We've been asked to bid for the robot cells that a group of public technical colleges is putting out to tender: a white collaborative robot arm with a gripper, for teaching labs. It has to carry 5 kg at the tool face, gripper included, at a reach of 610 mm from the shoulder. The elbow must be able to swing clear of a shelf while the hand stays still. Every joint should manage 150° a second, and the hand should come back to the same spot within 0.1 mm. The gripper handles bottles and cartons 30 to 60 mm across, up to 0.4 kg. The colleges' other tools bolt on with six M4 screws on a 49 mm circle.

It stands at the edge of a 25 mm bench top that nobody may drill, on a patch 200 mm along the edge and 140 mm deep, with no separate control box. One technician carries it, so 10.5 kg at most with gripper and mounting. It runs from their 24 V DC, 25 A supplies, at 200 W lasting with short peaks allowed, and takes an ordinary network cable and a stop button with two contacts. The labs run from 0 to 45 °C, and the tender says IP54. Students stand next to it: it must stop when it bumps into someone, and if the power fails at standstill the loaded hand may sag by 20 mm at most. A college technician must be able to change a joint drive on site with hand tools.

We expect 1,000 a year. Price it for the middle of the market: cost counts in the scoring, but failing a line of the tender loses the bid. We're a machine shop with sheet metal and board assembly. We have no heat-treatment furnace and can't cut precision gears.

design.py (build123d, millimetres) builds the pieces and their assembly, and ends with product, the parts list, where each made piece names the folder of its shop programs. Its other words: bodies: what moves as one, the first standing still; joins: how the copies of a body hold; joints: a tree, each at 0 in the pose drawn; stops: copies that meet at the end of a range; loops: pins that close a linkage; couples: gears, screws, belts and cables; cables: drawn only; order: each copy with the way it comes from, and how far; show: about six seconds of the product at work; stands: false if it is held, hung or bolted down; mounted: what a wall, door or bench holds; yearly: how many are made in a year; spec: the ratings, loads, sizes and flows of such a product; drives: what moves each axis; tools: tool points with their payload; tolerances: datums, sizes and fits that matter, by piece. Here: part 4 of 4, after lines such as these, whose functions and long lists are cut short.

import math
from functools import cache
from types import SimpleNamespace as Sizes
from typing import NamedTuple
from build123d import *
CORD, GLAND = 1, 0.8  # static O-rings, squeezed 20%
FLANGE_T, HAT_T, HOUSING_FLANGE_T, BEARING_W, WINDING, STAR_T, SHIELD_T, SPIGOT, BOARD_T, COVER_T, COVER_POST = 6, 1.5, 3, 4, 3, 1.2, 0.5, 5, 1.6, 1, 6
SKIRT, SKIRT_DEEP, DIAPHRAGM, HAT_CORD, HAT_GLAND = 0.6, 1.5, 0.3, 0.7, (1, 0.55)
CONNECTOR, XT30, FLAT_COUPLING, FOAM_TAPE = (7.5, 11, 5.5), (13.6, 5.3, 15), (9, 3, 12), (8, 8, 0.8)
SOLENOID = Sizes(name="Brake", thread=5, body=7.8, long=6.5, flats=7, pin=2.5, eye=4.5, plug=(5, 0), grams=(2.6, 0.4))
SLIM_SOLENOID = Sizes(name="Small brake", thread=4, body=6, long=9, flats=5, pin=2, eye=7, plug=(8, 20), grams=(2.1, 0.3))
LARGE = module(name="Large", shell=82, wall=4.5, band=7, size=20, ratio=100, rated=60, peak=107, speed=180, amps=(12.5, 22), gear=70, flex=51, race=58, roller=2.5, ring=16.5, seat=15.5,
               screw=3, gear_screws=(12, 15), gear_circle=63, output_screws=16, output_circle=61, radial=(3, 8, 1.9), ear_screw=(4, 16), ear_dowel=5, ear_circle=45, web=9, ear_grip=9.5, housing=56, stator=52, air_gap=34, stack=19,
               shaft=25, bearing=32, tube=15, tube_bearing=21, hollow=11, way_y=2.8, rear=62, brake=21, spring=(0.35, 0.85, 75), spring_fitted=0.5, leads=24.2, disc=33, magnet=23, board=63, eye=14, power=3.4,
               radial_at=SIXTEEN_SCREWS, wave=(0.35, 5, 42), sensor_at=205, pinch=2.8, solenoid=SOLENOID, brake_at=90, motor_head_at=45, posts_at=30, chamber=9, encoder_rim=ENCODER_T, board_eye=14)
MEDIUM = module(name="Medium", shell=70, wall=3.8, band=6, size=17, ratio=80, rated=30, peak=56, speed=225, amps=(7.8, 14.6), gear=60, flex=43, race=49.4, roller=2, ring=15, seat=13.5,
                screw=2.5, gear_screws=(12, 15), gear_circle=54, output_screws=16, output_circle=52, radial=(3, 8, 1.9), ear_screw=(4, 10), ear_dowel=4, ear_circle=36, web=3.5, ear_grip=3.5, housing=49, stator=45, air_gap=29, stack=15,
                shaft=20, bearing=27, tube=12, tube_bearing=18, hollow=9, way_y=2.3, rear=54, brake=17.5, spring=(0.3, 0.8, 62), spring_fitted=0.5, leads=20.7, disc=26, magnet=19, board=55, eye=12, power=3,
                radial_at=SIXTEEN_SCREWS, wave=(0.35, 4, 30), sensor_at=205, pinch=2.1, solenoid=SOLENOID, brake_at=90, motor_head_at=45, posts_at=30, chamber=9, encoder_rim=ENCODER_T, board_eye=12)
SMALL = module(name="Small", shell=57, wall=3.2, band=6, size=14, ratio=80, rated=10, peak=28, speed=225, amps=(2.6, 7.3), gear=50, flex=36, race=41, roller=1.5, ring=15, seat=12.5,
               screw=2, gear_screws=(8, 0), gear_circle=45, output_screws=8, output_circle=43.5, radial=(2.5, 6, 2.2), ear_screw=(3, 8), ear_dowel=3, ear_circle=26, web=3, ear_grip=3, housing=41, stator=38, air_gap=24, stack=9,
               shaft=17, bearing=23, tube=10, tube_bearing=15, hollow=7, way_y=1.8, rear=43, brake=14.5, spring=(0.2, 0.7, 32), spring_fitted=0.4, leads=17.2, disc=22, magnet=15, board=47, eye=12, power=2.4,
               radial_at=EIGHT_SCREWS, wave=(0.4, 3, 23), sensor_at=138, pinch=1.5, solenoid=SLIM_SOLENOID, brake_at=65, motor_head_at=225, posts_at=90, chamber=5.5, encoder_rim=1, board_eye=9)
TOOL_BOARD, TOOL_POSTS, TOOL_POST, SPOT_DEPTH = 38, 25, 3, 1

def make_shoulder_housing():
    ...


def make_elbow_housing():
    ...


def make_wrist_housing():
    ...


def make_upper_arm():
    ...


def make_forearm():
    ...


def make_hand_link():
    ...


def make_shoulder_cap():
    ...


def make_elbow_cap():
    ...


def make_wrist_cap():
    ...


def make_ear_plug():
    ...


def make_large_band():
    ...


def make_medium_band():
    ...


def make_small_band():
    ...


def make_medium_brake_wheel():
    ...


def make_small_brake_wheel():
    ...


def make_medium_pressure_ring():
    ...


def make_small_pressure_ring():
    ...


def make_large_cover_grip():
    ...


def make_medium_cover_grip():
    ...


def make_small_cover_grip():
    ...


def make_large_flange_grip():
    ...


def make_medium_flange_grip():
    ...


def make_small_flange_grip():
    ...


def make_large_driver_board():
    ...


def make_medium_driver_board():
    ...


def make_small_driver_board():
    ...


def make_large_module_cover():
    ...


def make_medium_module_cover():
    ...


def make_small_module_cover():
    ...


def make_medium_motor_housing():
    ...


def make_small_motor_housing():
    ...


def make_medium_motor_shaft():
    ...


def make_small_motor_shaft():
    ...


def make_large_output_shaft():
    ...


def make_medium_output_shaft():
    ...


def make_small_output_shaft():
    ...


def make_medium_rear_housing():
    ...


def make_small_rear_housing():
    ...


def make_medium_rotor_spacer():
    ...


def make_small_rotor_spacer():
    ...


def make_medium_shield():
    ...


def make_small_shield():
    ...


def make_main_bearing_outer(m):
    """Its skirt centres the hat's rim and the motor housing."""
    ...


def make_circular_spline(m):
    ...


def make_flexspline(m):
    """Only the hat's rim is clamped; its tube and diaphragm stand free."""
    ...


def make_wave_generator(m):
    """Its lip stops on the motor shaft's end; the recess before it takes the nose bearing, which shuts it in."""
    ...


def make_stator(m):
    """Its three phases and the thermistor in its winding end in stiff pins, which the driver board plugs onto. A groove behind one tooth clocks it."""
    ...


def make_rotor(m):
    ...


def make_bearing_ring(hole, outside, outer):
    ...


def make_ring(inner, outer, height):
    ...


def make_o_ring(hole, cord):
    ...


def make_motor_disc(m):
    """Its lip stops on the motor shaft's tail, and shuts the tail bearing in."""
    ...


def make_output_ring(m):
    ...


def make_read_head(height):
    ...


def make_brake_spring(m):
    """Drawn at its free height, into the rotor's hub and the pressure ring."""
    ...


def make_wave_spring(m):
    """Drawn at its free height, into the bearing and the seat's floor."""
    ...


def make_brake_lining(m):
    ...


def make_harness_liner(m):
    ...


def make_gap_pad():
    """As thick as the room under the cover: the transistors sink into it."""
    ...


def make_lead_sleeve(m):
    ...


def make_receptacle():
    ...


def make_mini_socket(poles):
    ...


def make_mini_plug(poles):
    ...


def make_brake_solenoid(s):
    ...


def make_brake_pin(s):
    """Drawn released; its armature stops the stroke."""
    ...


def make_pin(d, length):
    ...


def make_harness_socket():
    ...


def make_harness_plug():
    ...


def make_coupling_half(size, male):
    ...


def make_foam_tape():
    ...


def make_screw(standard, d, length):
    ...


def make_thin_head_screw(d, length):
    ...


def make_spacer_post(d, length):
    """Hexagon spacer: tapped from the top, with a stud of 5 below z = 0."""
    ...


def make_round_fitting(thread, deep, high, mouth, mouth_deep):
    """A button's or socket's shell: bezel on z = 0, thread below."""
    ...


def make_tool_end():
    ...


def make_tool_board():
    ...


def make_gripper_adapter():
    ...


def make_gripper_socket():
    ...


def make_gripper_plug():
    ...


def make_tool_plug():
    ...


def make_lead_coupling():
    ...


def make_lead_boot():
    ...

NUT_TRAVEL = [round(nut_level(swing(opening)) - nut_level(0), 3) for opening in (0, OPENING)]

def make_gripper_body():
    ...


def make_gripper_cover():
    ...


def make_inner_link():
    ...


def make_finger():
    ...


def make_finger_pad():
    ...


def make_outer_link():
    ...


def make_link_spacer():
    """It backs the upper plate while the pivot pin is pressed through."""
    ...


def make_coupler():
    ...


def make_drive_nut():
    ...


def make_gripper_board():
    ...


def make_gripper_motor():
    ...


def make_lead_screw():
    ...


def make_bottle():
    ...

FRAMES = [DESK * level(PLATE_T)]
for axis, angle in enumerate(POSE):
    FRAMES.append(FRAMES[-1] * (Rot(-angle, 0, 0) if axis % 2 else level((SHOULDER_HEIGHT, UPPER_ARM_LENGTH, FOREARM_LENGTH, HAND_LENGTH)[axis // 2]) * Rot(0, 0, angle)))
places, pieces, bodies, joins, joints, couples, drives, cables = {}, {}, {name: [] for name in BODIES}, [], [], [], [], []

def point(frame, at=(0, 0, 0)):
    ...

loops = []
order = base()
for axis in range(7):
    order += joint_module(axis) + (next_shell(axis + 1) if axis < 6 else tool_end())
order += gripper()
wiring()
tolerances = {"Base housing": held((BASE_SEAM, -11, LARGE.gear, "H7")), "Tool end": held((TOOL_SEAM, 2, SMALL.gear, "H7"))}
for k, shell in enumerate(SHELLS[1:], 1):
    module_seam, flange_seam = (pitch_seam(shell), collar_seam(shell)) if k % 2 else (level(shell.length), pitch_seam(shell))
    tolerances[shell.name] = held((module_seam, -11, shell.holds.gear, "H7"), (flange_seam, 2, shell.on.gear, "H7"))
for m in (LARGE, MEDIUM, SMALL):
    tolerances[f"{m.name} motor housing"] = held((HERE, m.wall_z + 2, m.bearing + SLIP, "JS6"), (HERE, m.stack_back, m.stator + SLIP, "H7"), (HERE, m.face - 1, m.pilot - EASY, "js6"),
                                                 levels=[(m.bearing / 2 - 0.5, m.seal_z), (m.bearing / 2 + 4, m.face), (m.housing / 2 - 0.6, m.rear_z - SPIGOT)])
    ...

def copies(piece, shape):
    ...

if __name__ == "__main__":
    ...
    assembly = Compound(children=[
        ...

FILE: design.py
        *copies("Large circular spline", make_circular_spline(LARGE)),  # Large circular spline
        *copies("Large wave generator", make_wave_generator(LARGE)),  # Large wave generator
        *copies("Large output shaft", make_large_output_shaft()),  # Large output shaft
        *copies("Button screw M4x6, thread lock", make_screw("ISO7380", 4, 6)),  # Button screw M4x6, thread lock
        *copies("Large gear O-ring", make_o_ring(LARGE.flex + 1.5, 1)),  # Large gear O-ring
        *copies("Large hat O-ring", make_o_ring(LARGE.hat_seal - HAT_CORD, HAT_CORD)),  # Large hat O-ring
        *copies("Large motor encoder disc", make_motor_disc(LARGE)),  # Large motor encoder disc
        *copies("Large output encoder ring", make_output_ring(LARGE)),  # Large output encoder ring
        *copies("Large lead sleeve", make_lead_sleeve(LARGE)),  # Large lead sleeve
        *copies("Large driver board", make_large_driver_board()),  # Large driver board
        *copies("Encoder read head 5.8", make_read_head(5.8)),  # Encoder read head 5.8
        *copies("Encoder read head 2.8", make_read_head(2.8)),  # Encoder read head 2.8
        *copies("Harness socket", make_harness_socket()),  # Harness socket
        *copies("Harness plug", make_harness_plug()),  # Harness plug
        *copies("Brake solenoid", make_brake_solenoid(SOLENOID)),  # Brake solenoid
        *copies("Brake pin", make_brake_pin(SOLENOID)),  # Brake pin
        *copies("Lead socket 2-pole", make_mini_socket(2)),  # Lead socket 2-pole
        *copies("Lead plug 2-pole", make_mini_plug(2)),  # Lead plug 2-pole
        *copies("Pin receptacle", make_receptacle()),  # Pin receptacle
        *copies("Cap screw M3x8, thread lock", make_screw("ISO4762", 3, 8)),  # Cap screw M3x8, thread lock
        *copies("Large module cover", make_large_module_cover()),  # Large module cover
        *copies("Gap pad", make_gap_pad()),  # Gap pad
        *copies("Large harness liner", make_harness_liner(LARGE)),  # Large harness liner
        *copies("Large cover grip", make_large_cover_grip()),  # Large cover grip
        *copies("Large flange grip", make_large_flange_grip()),  # Large flange grip
        *copies("Countersunk screw M3x5, thread lock", make_screw("DIN965", 3, 5)),  # Countersunk screw M3x5, thread lock
        *copies("Countersunk screw M3x8, thread lock", make_screw("DIN965", 3, 8)),  # Countersunk screw M3x8, thread lock
        *copies("Large band", make_large_band()),  # Large band
        *copies("Shoulder housing", make_shoulder_housing()),  # Shoulder housing
        *copies("Upper arm", make_upper_arm()),  # Upper arm
        *copies("Cap screw M4x10, thread lock", make_screw("ISO4762", 4, 10)),  # Cap screw M4x10, thread lock
        *copies("Cap screw M4x16, thread lock", make_screw("ISO4762", 4, 16)),  # Cap screw M4x16, thread lock

        *copies("XT30 socket", make_coupling_half(XT30, False)),  # XT30 socket
        *copies("XT30 plug", make_coupling_half(XT30, True)),  # XT30 plug
        *copies("Foam tape", make_foam_tape()),  # Foam tape
        *copies("Ear plug", make_ear_plug()),  # Ear plug
        *copies("Shoulder cap", make_shoulder_cap()),  # Shoulder cap
        *copies("O-ring 67x1", make_o_ring(67, CORD)),  # O-ring 67x1
        *copies("Pan screw M2x6", make_screw("ISO7045", 2, 6)),  # Pan screw M2x6
        *copies("Medium motor housing", make_medium_motor_housing()),  # Medium motor housing
        *copies("Medium stator", make_stator(MEDIUM)),  # Medium stator
        *copies("Medium seal O-ring", make_o_ring(MEDIUM.track + 1.8, 1.2)),  # Medium seal O-ring
        *copies("Medium running seal", make_ring(MEDIUM.track, MEDIUM.track + 2, 1.8)),  # Medium running seal
        *copies("Medium seal retaining ring", make_ring(MEDIUM.track + 0.8, MEDIUM.track + 4.1, 0.5)),  # Medium seal retaining ring
        *copies("Bearing 6704 inner ring", make_bearing_ring(20, 27, False)),  # Bearing 6704 inner ring
        *copies("Bearing 6704 outer ring", make_bearing_ring(20, 27, True)),  # Bearing 6704 outer ring
        *copies("Bearing 6701 inner ring", make_bearing_ring(12, 18, False)),  # Bearing 6701 inner ring
        *copies("Bearing 6701 outer ring", make_bearing_ring(12, 18, True)),  # Bearing 6701 outer ring
        *copies("Medium motor shaft", make_medium_motor_shaft()),  # Medium motor shaft
        *copies("Medium rotor", make_rotor(MEDIUM)),  # Medium rotor
        *copies("Medium rotor spacer", make_medium_rotor_spacer()),  # Medium rotor spacer
        *copies("Medium brake wheel", make_medium_brake_wheel()),  # Medium brake wheel
        *copies("Medium brake spring", make_brake_spring(MEDIUM)),  # Medium brake spring
        *copies("Medium pressure ring", make_medium_pressure_ring()),  # Medium pressure ring
        *copies("Medium brake lining", make_brake_lining(MEDIUM)),  # Medium brake lining
        *copies("Medium rear housing", make_medium_rear_housing()),  # Medium rear housing
        *copies("Medium wave spring", make_wave_spring(MEDIUM)),  # Medium wave spring
        *copies("Medium shield", make_medium_shield()),  # Medium shield
        *copies("Medium flexspline", make_flexspline(MEDIUM)),  # Medium flexspline
        *copies("Medium crossed roller bearing outer ring", make_main_bearing_outer(MEDIUM)),  # Medium crossed roller bearing outer ring
        *copies("Medium circular spline", make_circular_spline(MEDIUM)),  # Medium circular spline
        *copies("Medium wave generator", make_wave_generator(MEDIUM)),  # Medium wave generator
        *copies("Medium output shaft", make_medium_output_shaft()),  # Medium output shaft
        *copies("Dowel 4x8", make_pin(4, 8)),  # Dowel 4x8
        *copies("Medium gear O-ring", make_o_ring(MEDIUM.flex + 1.5, 1)),  # Medium gear O-ring
        *copies("Medium hat O-ring", make_o_ring(MEDIUM.hat_seal - HAT_CORD, HAT_CORD)),  # Medium hat O-ring
        *copies("Medium motor encoder disc", make_motor_disc(MEDIUM)),  # Medium motor encoder disc
        *copies("Medium output encoder ring", make_output_ring(MEDIUM)),  # Medium output encoder ring
        *copies("Medium lead sleeve", make_lead_sleeve(MEDIUM)),  # Medium lead sleeve
        *copies("Medium driver board", make_medium_driver_board()),  # Medium driver board
        *copies("Cap screw M2.5x8, thread lock", make_screw("ISO4762", 2.5, 8)),  # Cap screw M2.5x8, thread lock
        *copies("Medium module cover", make_medium_module_cover()),  # Medium module cover
        *copies("Medium harness liner", make_harness_liner(MEDIUM)),  # Medium harness liner
        *copies("Medium cover grip", make_medium_cover_grip()),  # Medium cover grip
        *copies("Medium flange grip", make_medium_flange_grip()),  # Medium flange grip
        *copies("Medium band", make_medium_band()),  # Medium band
        *copies("Elbow housing", make_elbow_housing()),  # Elbow housing
        *copies("Forearm", make_forearm()),  # Forearm
        *copies("Elbow cap", make_elbow_cap()),  # Elbow cap
        *copies("O-ring 55x1", make_o_ring(55, CORD)),  # O-ring 55x1
        *copies("Small motor housing", make_small_motor_housing()),  # Small motor housing
        *copies("Small stator", make_stator(SMALL)),  # Small stator
        *copies("Small seal O-ring", make_o_ring(SMALL.track + 1.8, 1.2)),  # Small seal O-ring
        *copies("Small running seal", make_ring(SMALL.track, SMALL.track + 2, 1.8)),  # Small running seal
        *copies("Small seal retaining ring", make_ring(SMALL.track + 0.8, SMALL.track + 4.1, 0.5)),  # Small seal retaining ring
        *copies("Bearing 6703 inner ring", make_bearing_ring(17, 23, False)),  # Bearing 6703 inner ring
        *copies("Bearing 6703 outer ring", make_bearing_ring(17, 23, True)),  # Bearing 6703 outer ring
        *copies("Bearing 6700 inner ring", make_bearing_ring(10, 15, False)),  # Bearing 6700 inner ring
        *copies("Bearing 6700 outer ring", make_bearing_ring(10, 15, True)),  # Bearing 6700 outer ring
        *copies("Small motor shaft", make_small_motor_shaft()),  # Small motor shaft
        *copies("Small rotor", make_rotor(SMALL)),  # Small rotor
        *copies("Small rotor spacer", make_small_rotor_spacer()),  # Small rotor spacer
        *copies("Small brake wheel", make_small_brake_wheel()),  # Small brake wheel
        *copies("Small brake spring", make_brake_spring(SMALL)),  # Small brake spring
        *copies("Small pressure ring", make_small_pressure_ring()),  # Small pressure ring
        *copies("Small brake lining", make_brake_lining(SMALL)),  # Small brake lining
        *copies("Small brake solenoid", make_brake_solenoid(SLIM_SOLENOID)),  # Small brake solenoid
        *copies("Small brake pin", make_brake_pin(SLIM_SOLENOID)),  # Small brake pin
        *copies("Small rear housing", make_small_rear_housing()),  # Small rear housing
        *copies("Small wave spring", make_wave_spring(SMALL)),  # Small wave spring
        *copies("Small shield", make_small_shield()),  # Small shield
        *copies("Small flexspline", make_flexspline(SMALL)),  # Small flexspline
        *copies("Small crossed roller bearing outer ring", make_main_bearing_outer(SMALL)),  # Small crossed roller bearing outer ring
        *copies("Small circular spline", make_circular_spline(SMALL)),  # Small circular spline
        *copies("Small wave generator", make_wave_generator(SMALL)),  # Small wave generator
        *copies("Small output shaft", make_small_output_shaft()),  # Small output shaft
        *copies("Button screw M3x6, thread lock", make_screw("ISO7380", 3, 6)),  # Button screw M3x6, thread lock
        *copies("Dowel 3x8", make_pin(3, 8)),  # Dowel 3x8
        *copies("Small gear O-ring", make_o_ring(SMALL.flex + 1.5, 1)),  # Small gear O-ring
        *copies("Small hat O-ring", make_o_ring(SMALL.hat_seal - HAT_CORD, HAT_CORD)),  # Small hat O-ring
        *copies("Small motor encoder disc", make_motor_disc(SMALL)),  # Small motor encoder disc
        *copies("Small output encoder ring", make_output_ring(SMALL)),  # Small output encoder ring
        *copies("Small lead sleeve", make_lead_sleeve(SMALL)),  # Small lead sleeve
        *copies("Small driver board", make_small_driver_board()),  # Small driver board
        *copies("Encoder read head 3.3", make_read_head(3.3)),  # Encoder read head 3.3
        *copies("Encoder read head 1.3", make_read_head(1.3)),  # Encoder read head 1.3
        *copies("Cap screw M2x8, thread lock", make_screw("ISO4762", 2, 8)),  # Cap screw M2x8, thread lock
        *copies("Spacer post M2x6", make_spacer_post(2, COVER_POST)),  # Spacer post M2x6
        *copies("Small module cover", make_small_module_cover()),  # Small module cover
        *copies("Thin head screw M2x5, thread lock", make_thin_head_screw(2, 5)),  # Thin head screw M2x5, thread lock
        *copies("Small harness liner", make_harness_liner(SMALL)),  # Small harness liner
        *copies("Small cover grip", make_small_cover_grip()),  # Small cover grip
        *copies("Small flange grip", make_small_flange_grip()),  # Small flange grip
        *copies("Countersunk screw M2.5x5, thread lock", make_screw("ISO10642", 2.5, 5)),  # Countersunk screw M2.5x5, thread lock
        *copies("Small band", make_small_band()),  # Small band
        *copies("Wrist housing", make_wrist_housing()),  # Wrist housing
        *copies("Hand link", make_hand_link()),  # Hand link
        *copies("Flat socket", make_coupling_half(FLAT_COUPLING, False)),  # Flat socket
        *copies("Flat plug", make_coupling_half(FLAT_COUPLING, True)),  # Flat plug
        *copies("Wrist cap", make_wrist_cap()),  # Wrist cap
        *copies("O-ring 44x1", make_o_ring(44, CORD)),  # O-ring 44x1
        *copies("Tool end", make_tool_end()),  # Tool end
        *copies("Blue button", make_round_fitting(10, 8, 1.5, 6.5, 2.8)),  # Blue button
        *copies("Blue button top", make_pin(6.5, 3)),  # Blue button top
        *copies("Green button", make_round_fitting(10, 8, 1.5, 6.5, 2.8)),  # Green button
        *copies("Green button top", make_pin(6.5, 3)),  # Green button top
        *copies("Tool socket", make_round_fitting(8, 8, 2, 5, 5)),  # Tool socket
        *copies("Board spacer", make_ring(2.2, 4, TOOL_POST)),  # Board spacer
        *copies("Tool board", make_tool_board()),  # Tool board
        *copies("Lead socket 3-pole", make_mini_socket(3)),  # Lead socket 3-pole
        *copies("Lead plug 3-pole", make_mini_plug(3)),  # Lead plug 3-pole
        *copies("Lead socket 6-pole", make_mini_socket(6)),  # Lead socket 6-pole
        *copies("Lead plug 6-pole", make_mini_plug(6)),  # Lead plug 6-pole
        *copies("Pan screw M2x8, thread lock", make_screw("ISO7045", 2, 8)),  # Pan screw M2x8, thread lock
        *copies("Gripper body", make_gripper_body()),  # Gripper body
        *copies("Gripper motor", make_gripper_motor()),  # Gripper motor
        *copies("Lead screw", make_lead_screw()),  # Lead screw
        *copies("Drive nut", make_drive_nut()),  # Drive nut
        *copies("Inner link", make_inner_link()),  # Inner link
        *copies("Outer link", make_outer_link()),  # Outer link
        *copies("Link spacer", make_link_spacer()),  # Link spacer
        *copies("Coupler", make_coupler()),  # Coupler
        *copies("Finger", make_finger()),  # Finger
        *copies("Finger pad", make_finger_pad()),  # Finger pad
        *copies("Pin 3x22", make_pin(3, 22)),  # Pin 3x22
        *copies("Pin 3x14", make_pin(3, 14)),  # Pin 3x14
        *copies("Gripper socket", make_gripper_socket()),  # Gripper socket
        *copies("Gripper board", make_gripper_board()),  # Gripper board
        *copies("Dowel 2.5x6", make_pin(2.5, 6)),  # Dowel 2.5x6
        *copies("Gripper cover", make_gripper_cover()),  # Gripper cover
        *copies("Cap screw M2.5x12, thread lock", make_screw("ISO4762", 2.5, 12)),  # Cap screw M2.5x12, thread lock
        *copies("Gripper adapter", make_gripper_adapter()),  # Gripper adapter
        *copies("Gripper plug", make_gripper_plug()),  # Gripper plug
        *copies("Tool plug", make_tool_plug()),  # Tool plug
        *copies("Lead coupling", make_lead_coupling()),  # Lead coupling
        *copies("Lead boot", make_lead_boot()),  # Lead boot
        *copies("Bottle", make_bottle()),  # Bottle
        *copies("Button screw M4x14, thread lock", make_screw("ISO7380", 4, 14)),  # Button screw M4x14, thread lock
    ])

product = {
    "name": "Seven-axis collaborative robot arm with a two-finger gripper",
    "yearly": 1000,
    "pieces": pieces,
    "bodies": bodies,
    "joins": joins,
    "joints": joints,
    "loops": loops,
    "couples": couples,
    "stops": [{"joint": "grip", "at": NUT_TRAVEL[0], "between": ["Finger pad-1", "Finger pad-2"]}, {"joint": "grip", "at": NUT_TRAVEL[1], "between": ["Drive nut-1", "Gripper body-1"]}],
    "drives": drives,
    # The arm carries 5 kg at its flange, the gripper's own mass included; the gripper's fingers press with about 18 N, and hold 0.5 kg.
    "tools": [{"on": "Tool end-1", "at": point(FRAMES[7]), "payload_kg": 5}],
    # Rails. A 24 V 25 A supply -> power inlet -> red pair -> power board with a 15 A fuse, then
    #   LOGIC, 24 V, by a 1 A fuse and the power switch (grey lead) up the stacking header to the controller, which makes 3.3 V 0.6 A;
    #   ARM, 24 V, 8.3 A lasting and 24 A for half a second, by two switches in series and an ideal diode. The controller plans each move within these:
    #   J2 takes 21 A from the rail at peak torque and full speed, and under 2 A to hold the rated load.
    # Stop. Each switch is held on through one channel of the stop socket (yellow lead), which the bridge plug or a stop button closes. The controller feeds
    #   the channels one after the other at each start, reads both contacts and both switches back, and feeds them no more after a stop until it is reset.
    #   It also stops feeding them if an encoder shows a joint above the speed limit, which only a technician lifts.
    #   When a switch opens, the chopper and the stop resistor load ARM with 0.7 ohm, without any software. Even against 269 W of braking ARM is under 18 V in 0.3 ms;
    #   each driver shuts down there, and the brakes of all seven joints fall in. The load lets go at 13.3 V, which keeps each motor under its peak current.
    #   For some hundredths of a second the windings add to the clutch, within the gear's momentary rating of 1.8 times its peak.
    # Chopper. From 26.4 V down to 25.2 V the two braking resistors on the base cover load ARM: 290 W, against J2's 269 W at worst. The controller reads
    #   the transistors of chopper and stop resistor back, and opens both switches if one sticks. The thermostat between the resistors opens the first by itself at 80 C.
    # ARM (red pair) and CAN (blue pair) run from driver to driver through the hollow output shafts, and end on the tool board.
    #   Where the pair gets thinner, the driver that feeds it has a fuse: 10 A on J3 and J4, 5 A on J5 to J7.
    # Each driver makes 12 V 0.1 A for its gates and 3.3 V 0.6 A. It feeds its stator by three pins (J1, J2: 12.5 A rated, 22 A peak; J3, J4: 7.8 and 14.6 A;
    #   J5 to J7: 2.6 and 7.3 A), and the brake's solenoid by a plugged pair (24 V, 0.08 A). The heads of its motor and output encoders are soldered to it.
    #   Two more pins bring it the thermistor in the winding, and another lies behind its bridge: it stops the joint at 120 C in the winding or 100 C at the bridge.
    # The tool board reads and lights the two buttons, and gives the tool socket a switched 24 V 1.5 A, RS485 and two inputs or outputs; the outside lead takes
    #   24 V and RS485 to the gripper board, whose bridge drives the gripper's motor (0.32 A, limited to 0.64 A) and which counts its encoder on four more wires.
    # The controller keeps J7's angle, with its whole turns, in FRAM, and asks for homing if it finds J7 moved by over 90 degrees.
    "cables": cables,
    "order": order,
    "show": [{"move": {"J1": 6, "J2": -14, "J4": 16, "J6": -6}, "seconds": 1}, {"move": {"J7": 95}, "seconds": 1.2}, {"move": {"J7": 0}, "seconds": 0.8},
             {"move": {"J1": 45, "J2": -70, "J3": -33, "J4": 85, "J5": -42, "J6": -130, "J7": 110}, "seconds": 2},
             {"move": {"J1": -14.5, "J2": 15.9, "J3": 1, "J4": 3, "J5": 1, "J6": 12, "J7": -10}, "seconds": 2}, {"move": {"grip": NUT_TRAVEL[1]}, "seconds": 0.5}],
    "tolerances": tolerances,
    "stands": False,
    "mounted": ["Desk plate-1", "Clamp spindle-1", "Clamp spindle-2"],
    # 7,830 g for the arm and 231 g for the gripper; 1,740 g for plate, clamps, adapter and plugs is an estimate.
    # IP54 is for the arm's body; the gripper is IP40. Covers and panel parts have O-rings, and the bands close the screw holes; the arm has yet to be tested.
    "spec": {"grams": 7830 + 231 + 1740, "volts": 24, "watts": 200, "ip": 54, "celsius": [0, 45], "mates": [["Tool end-1", "PCD 49"]]},
}
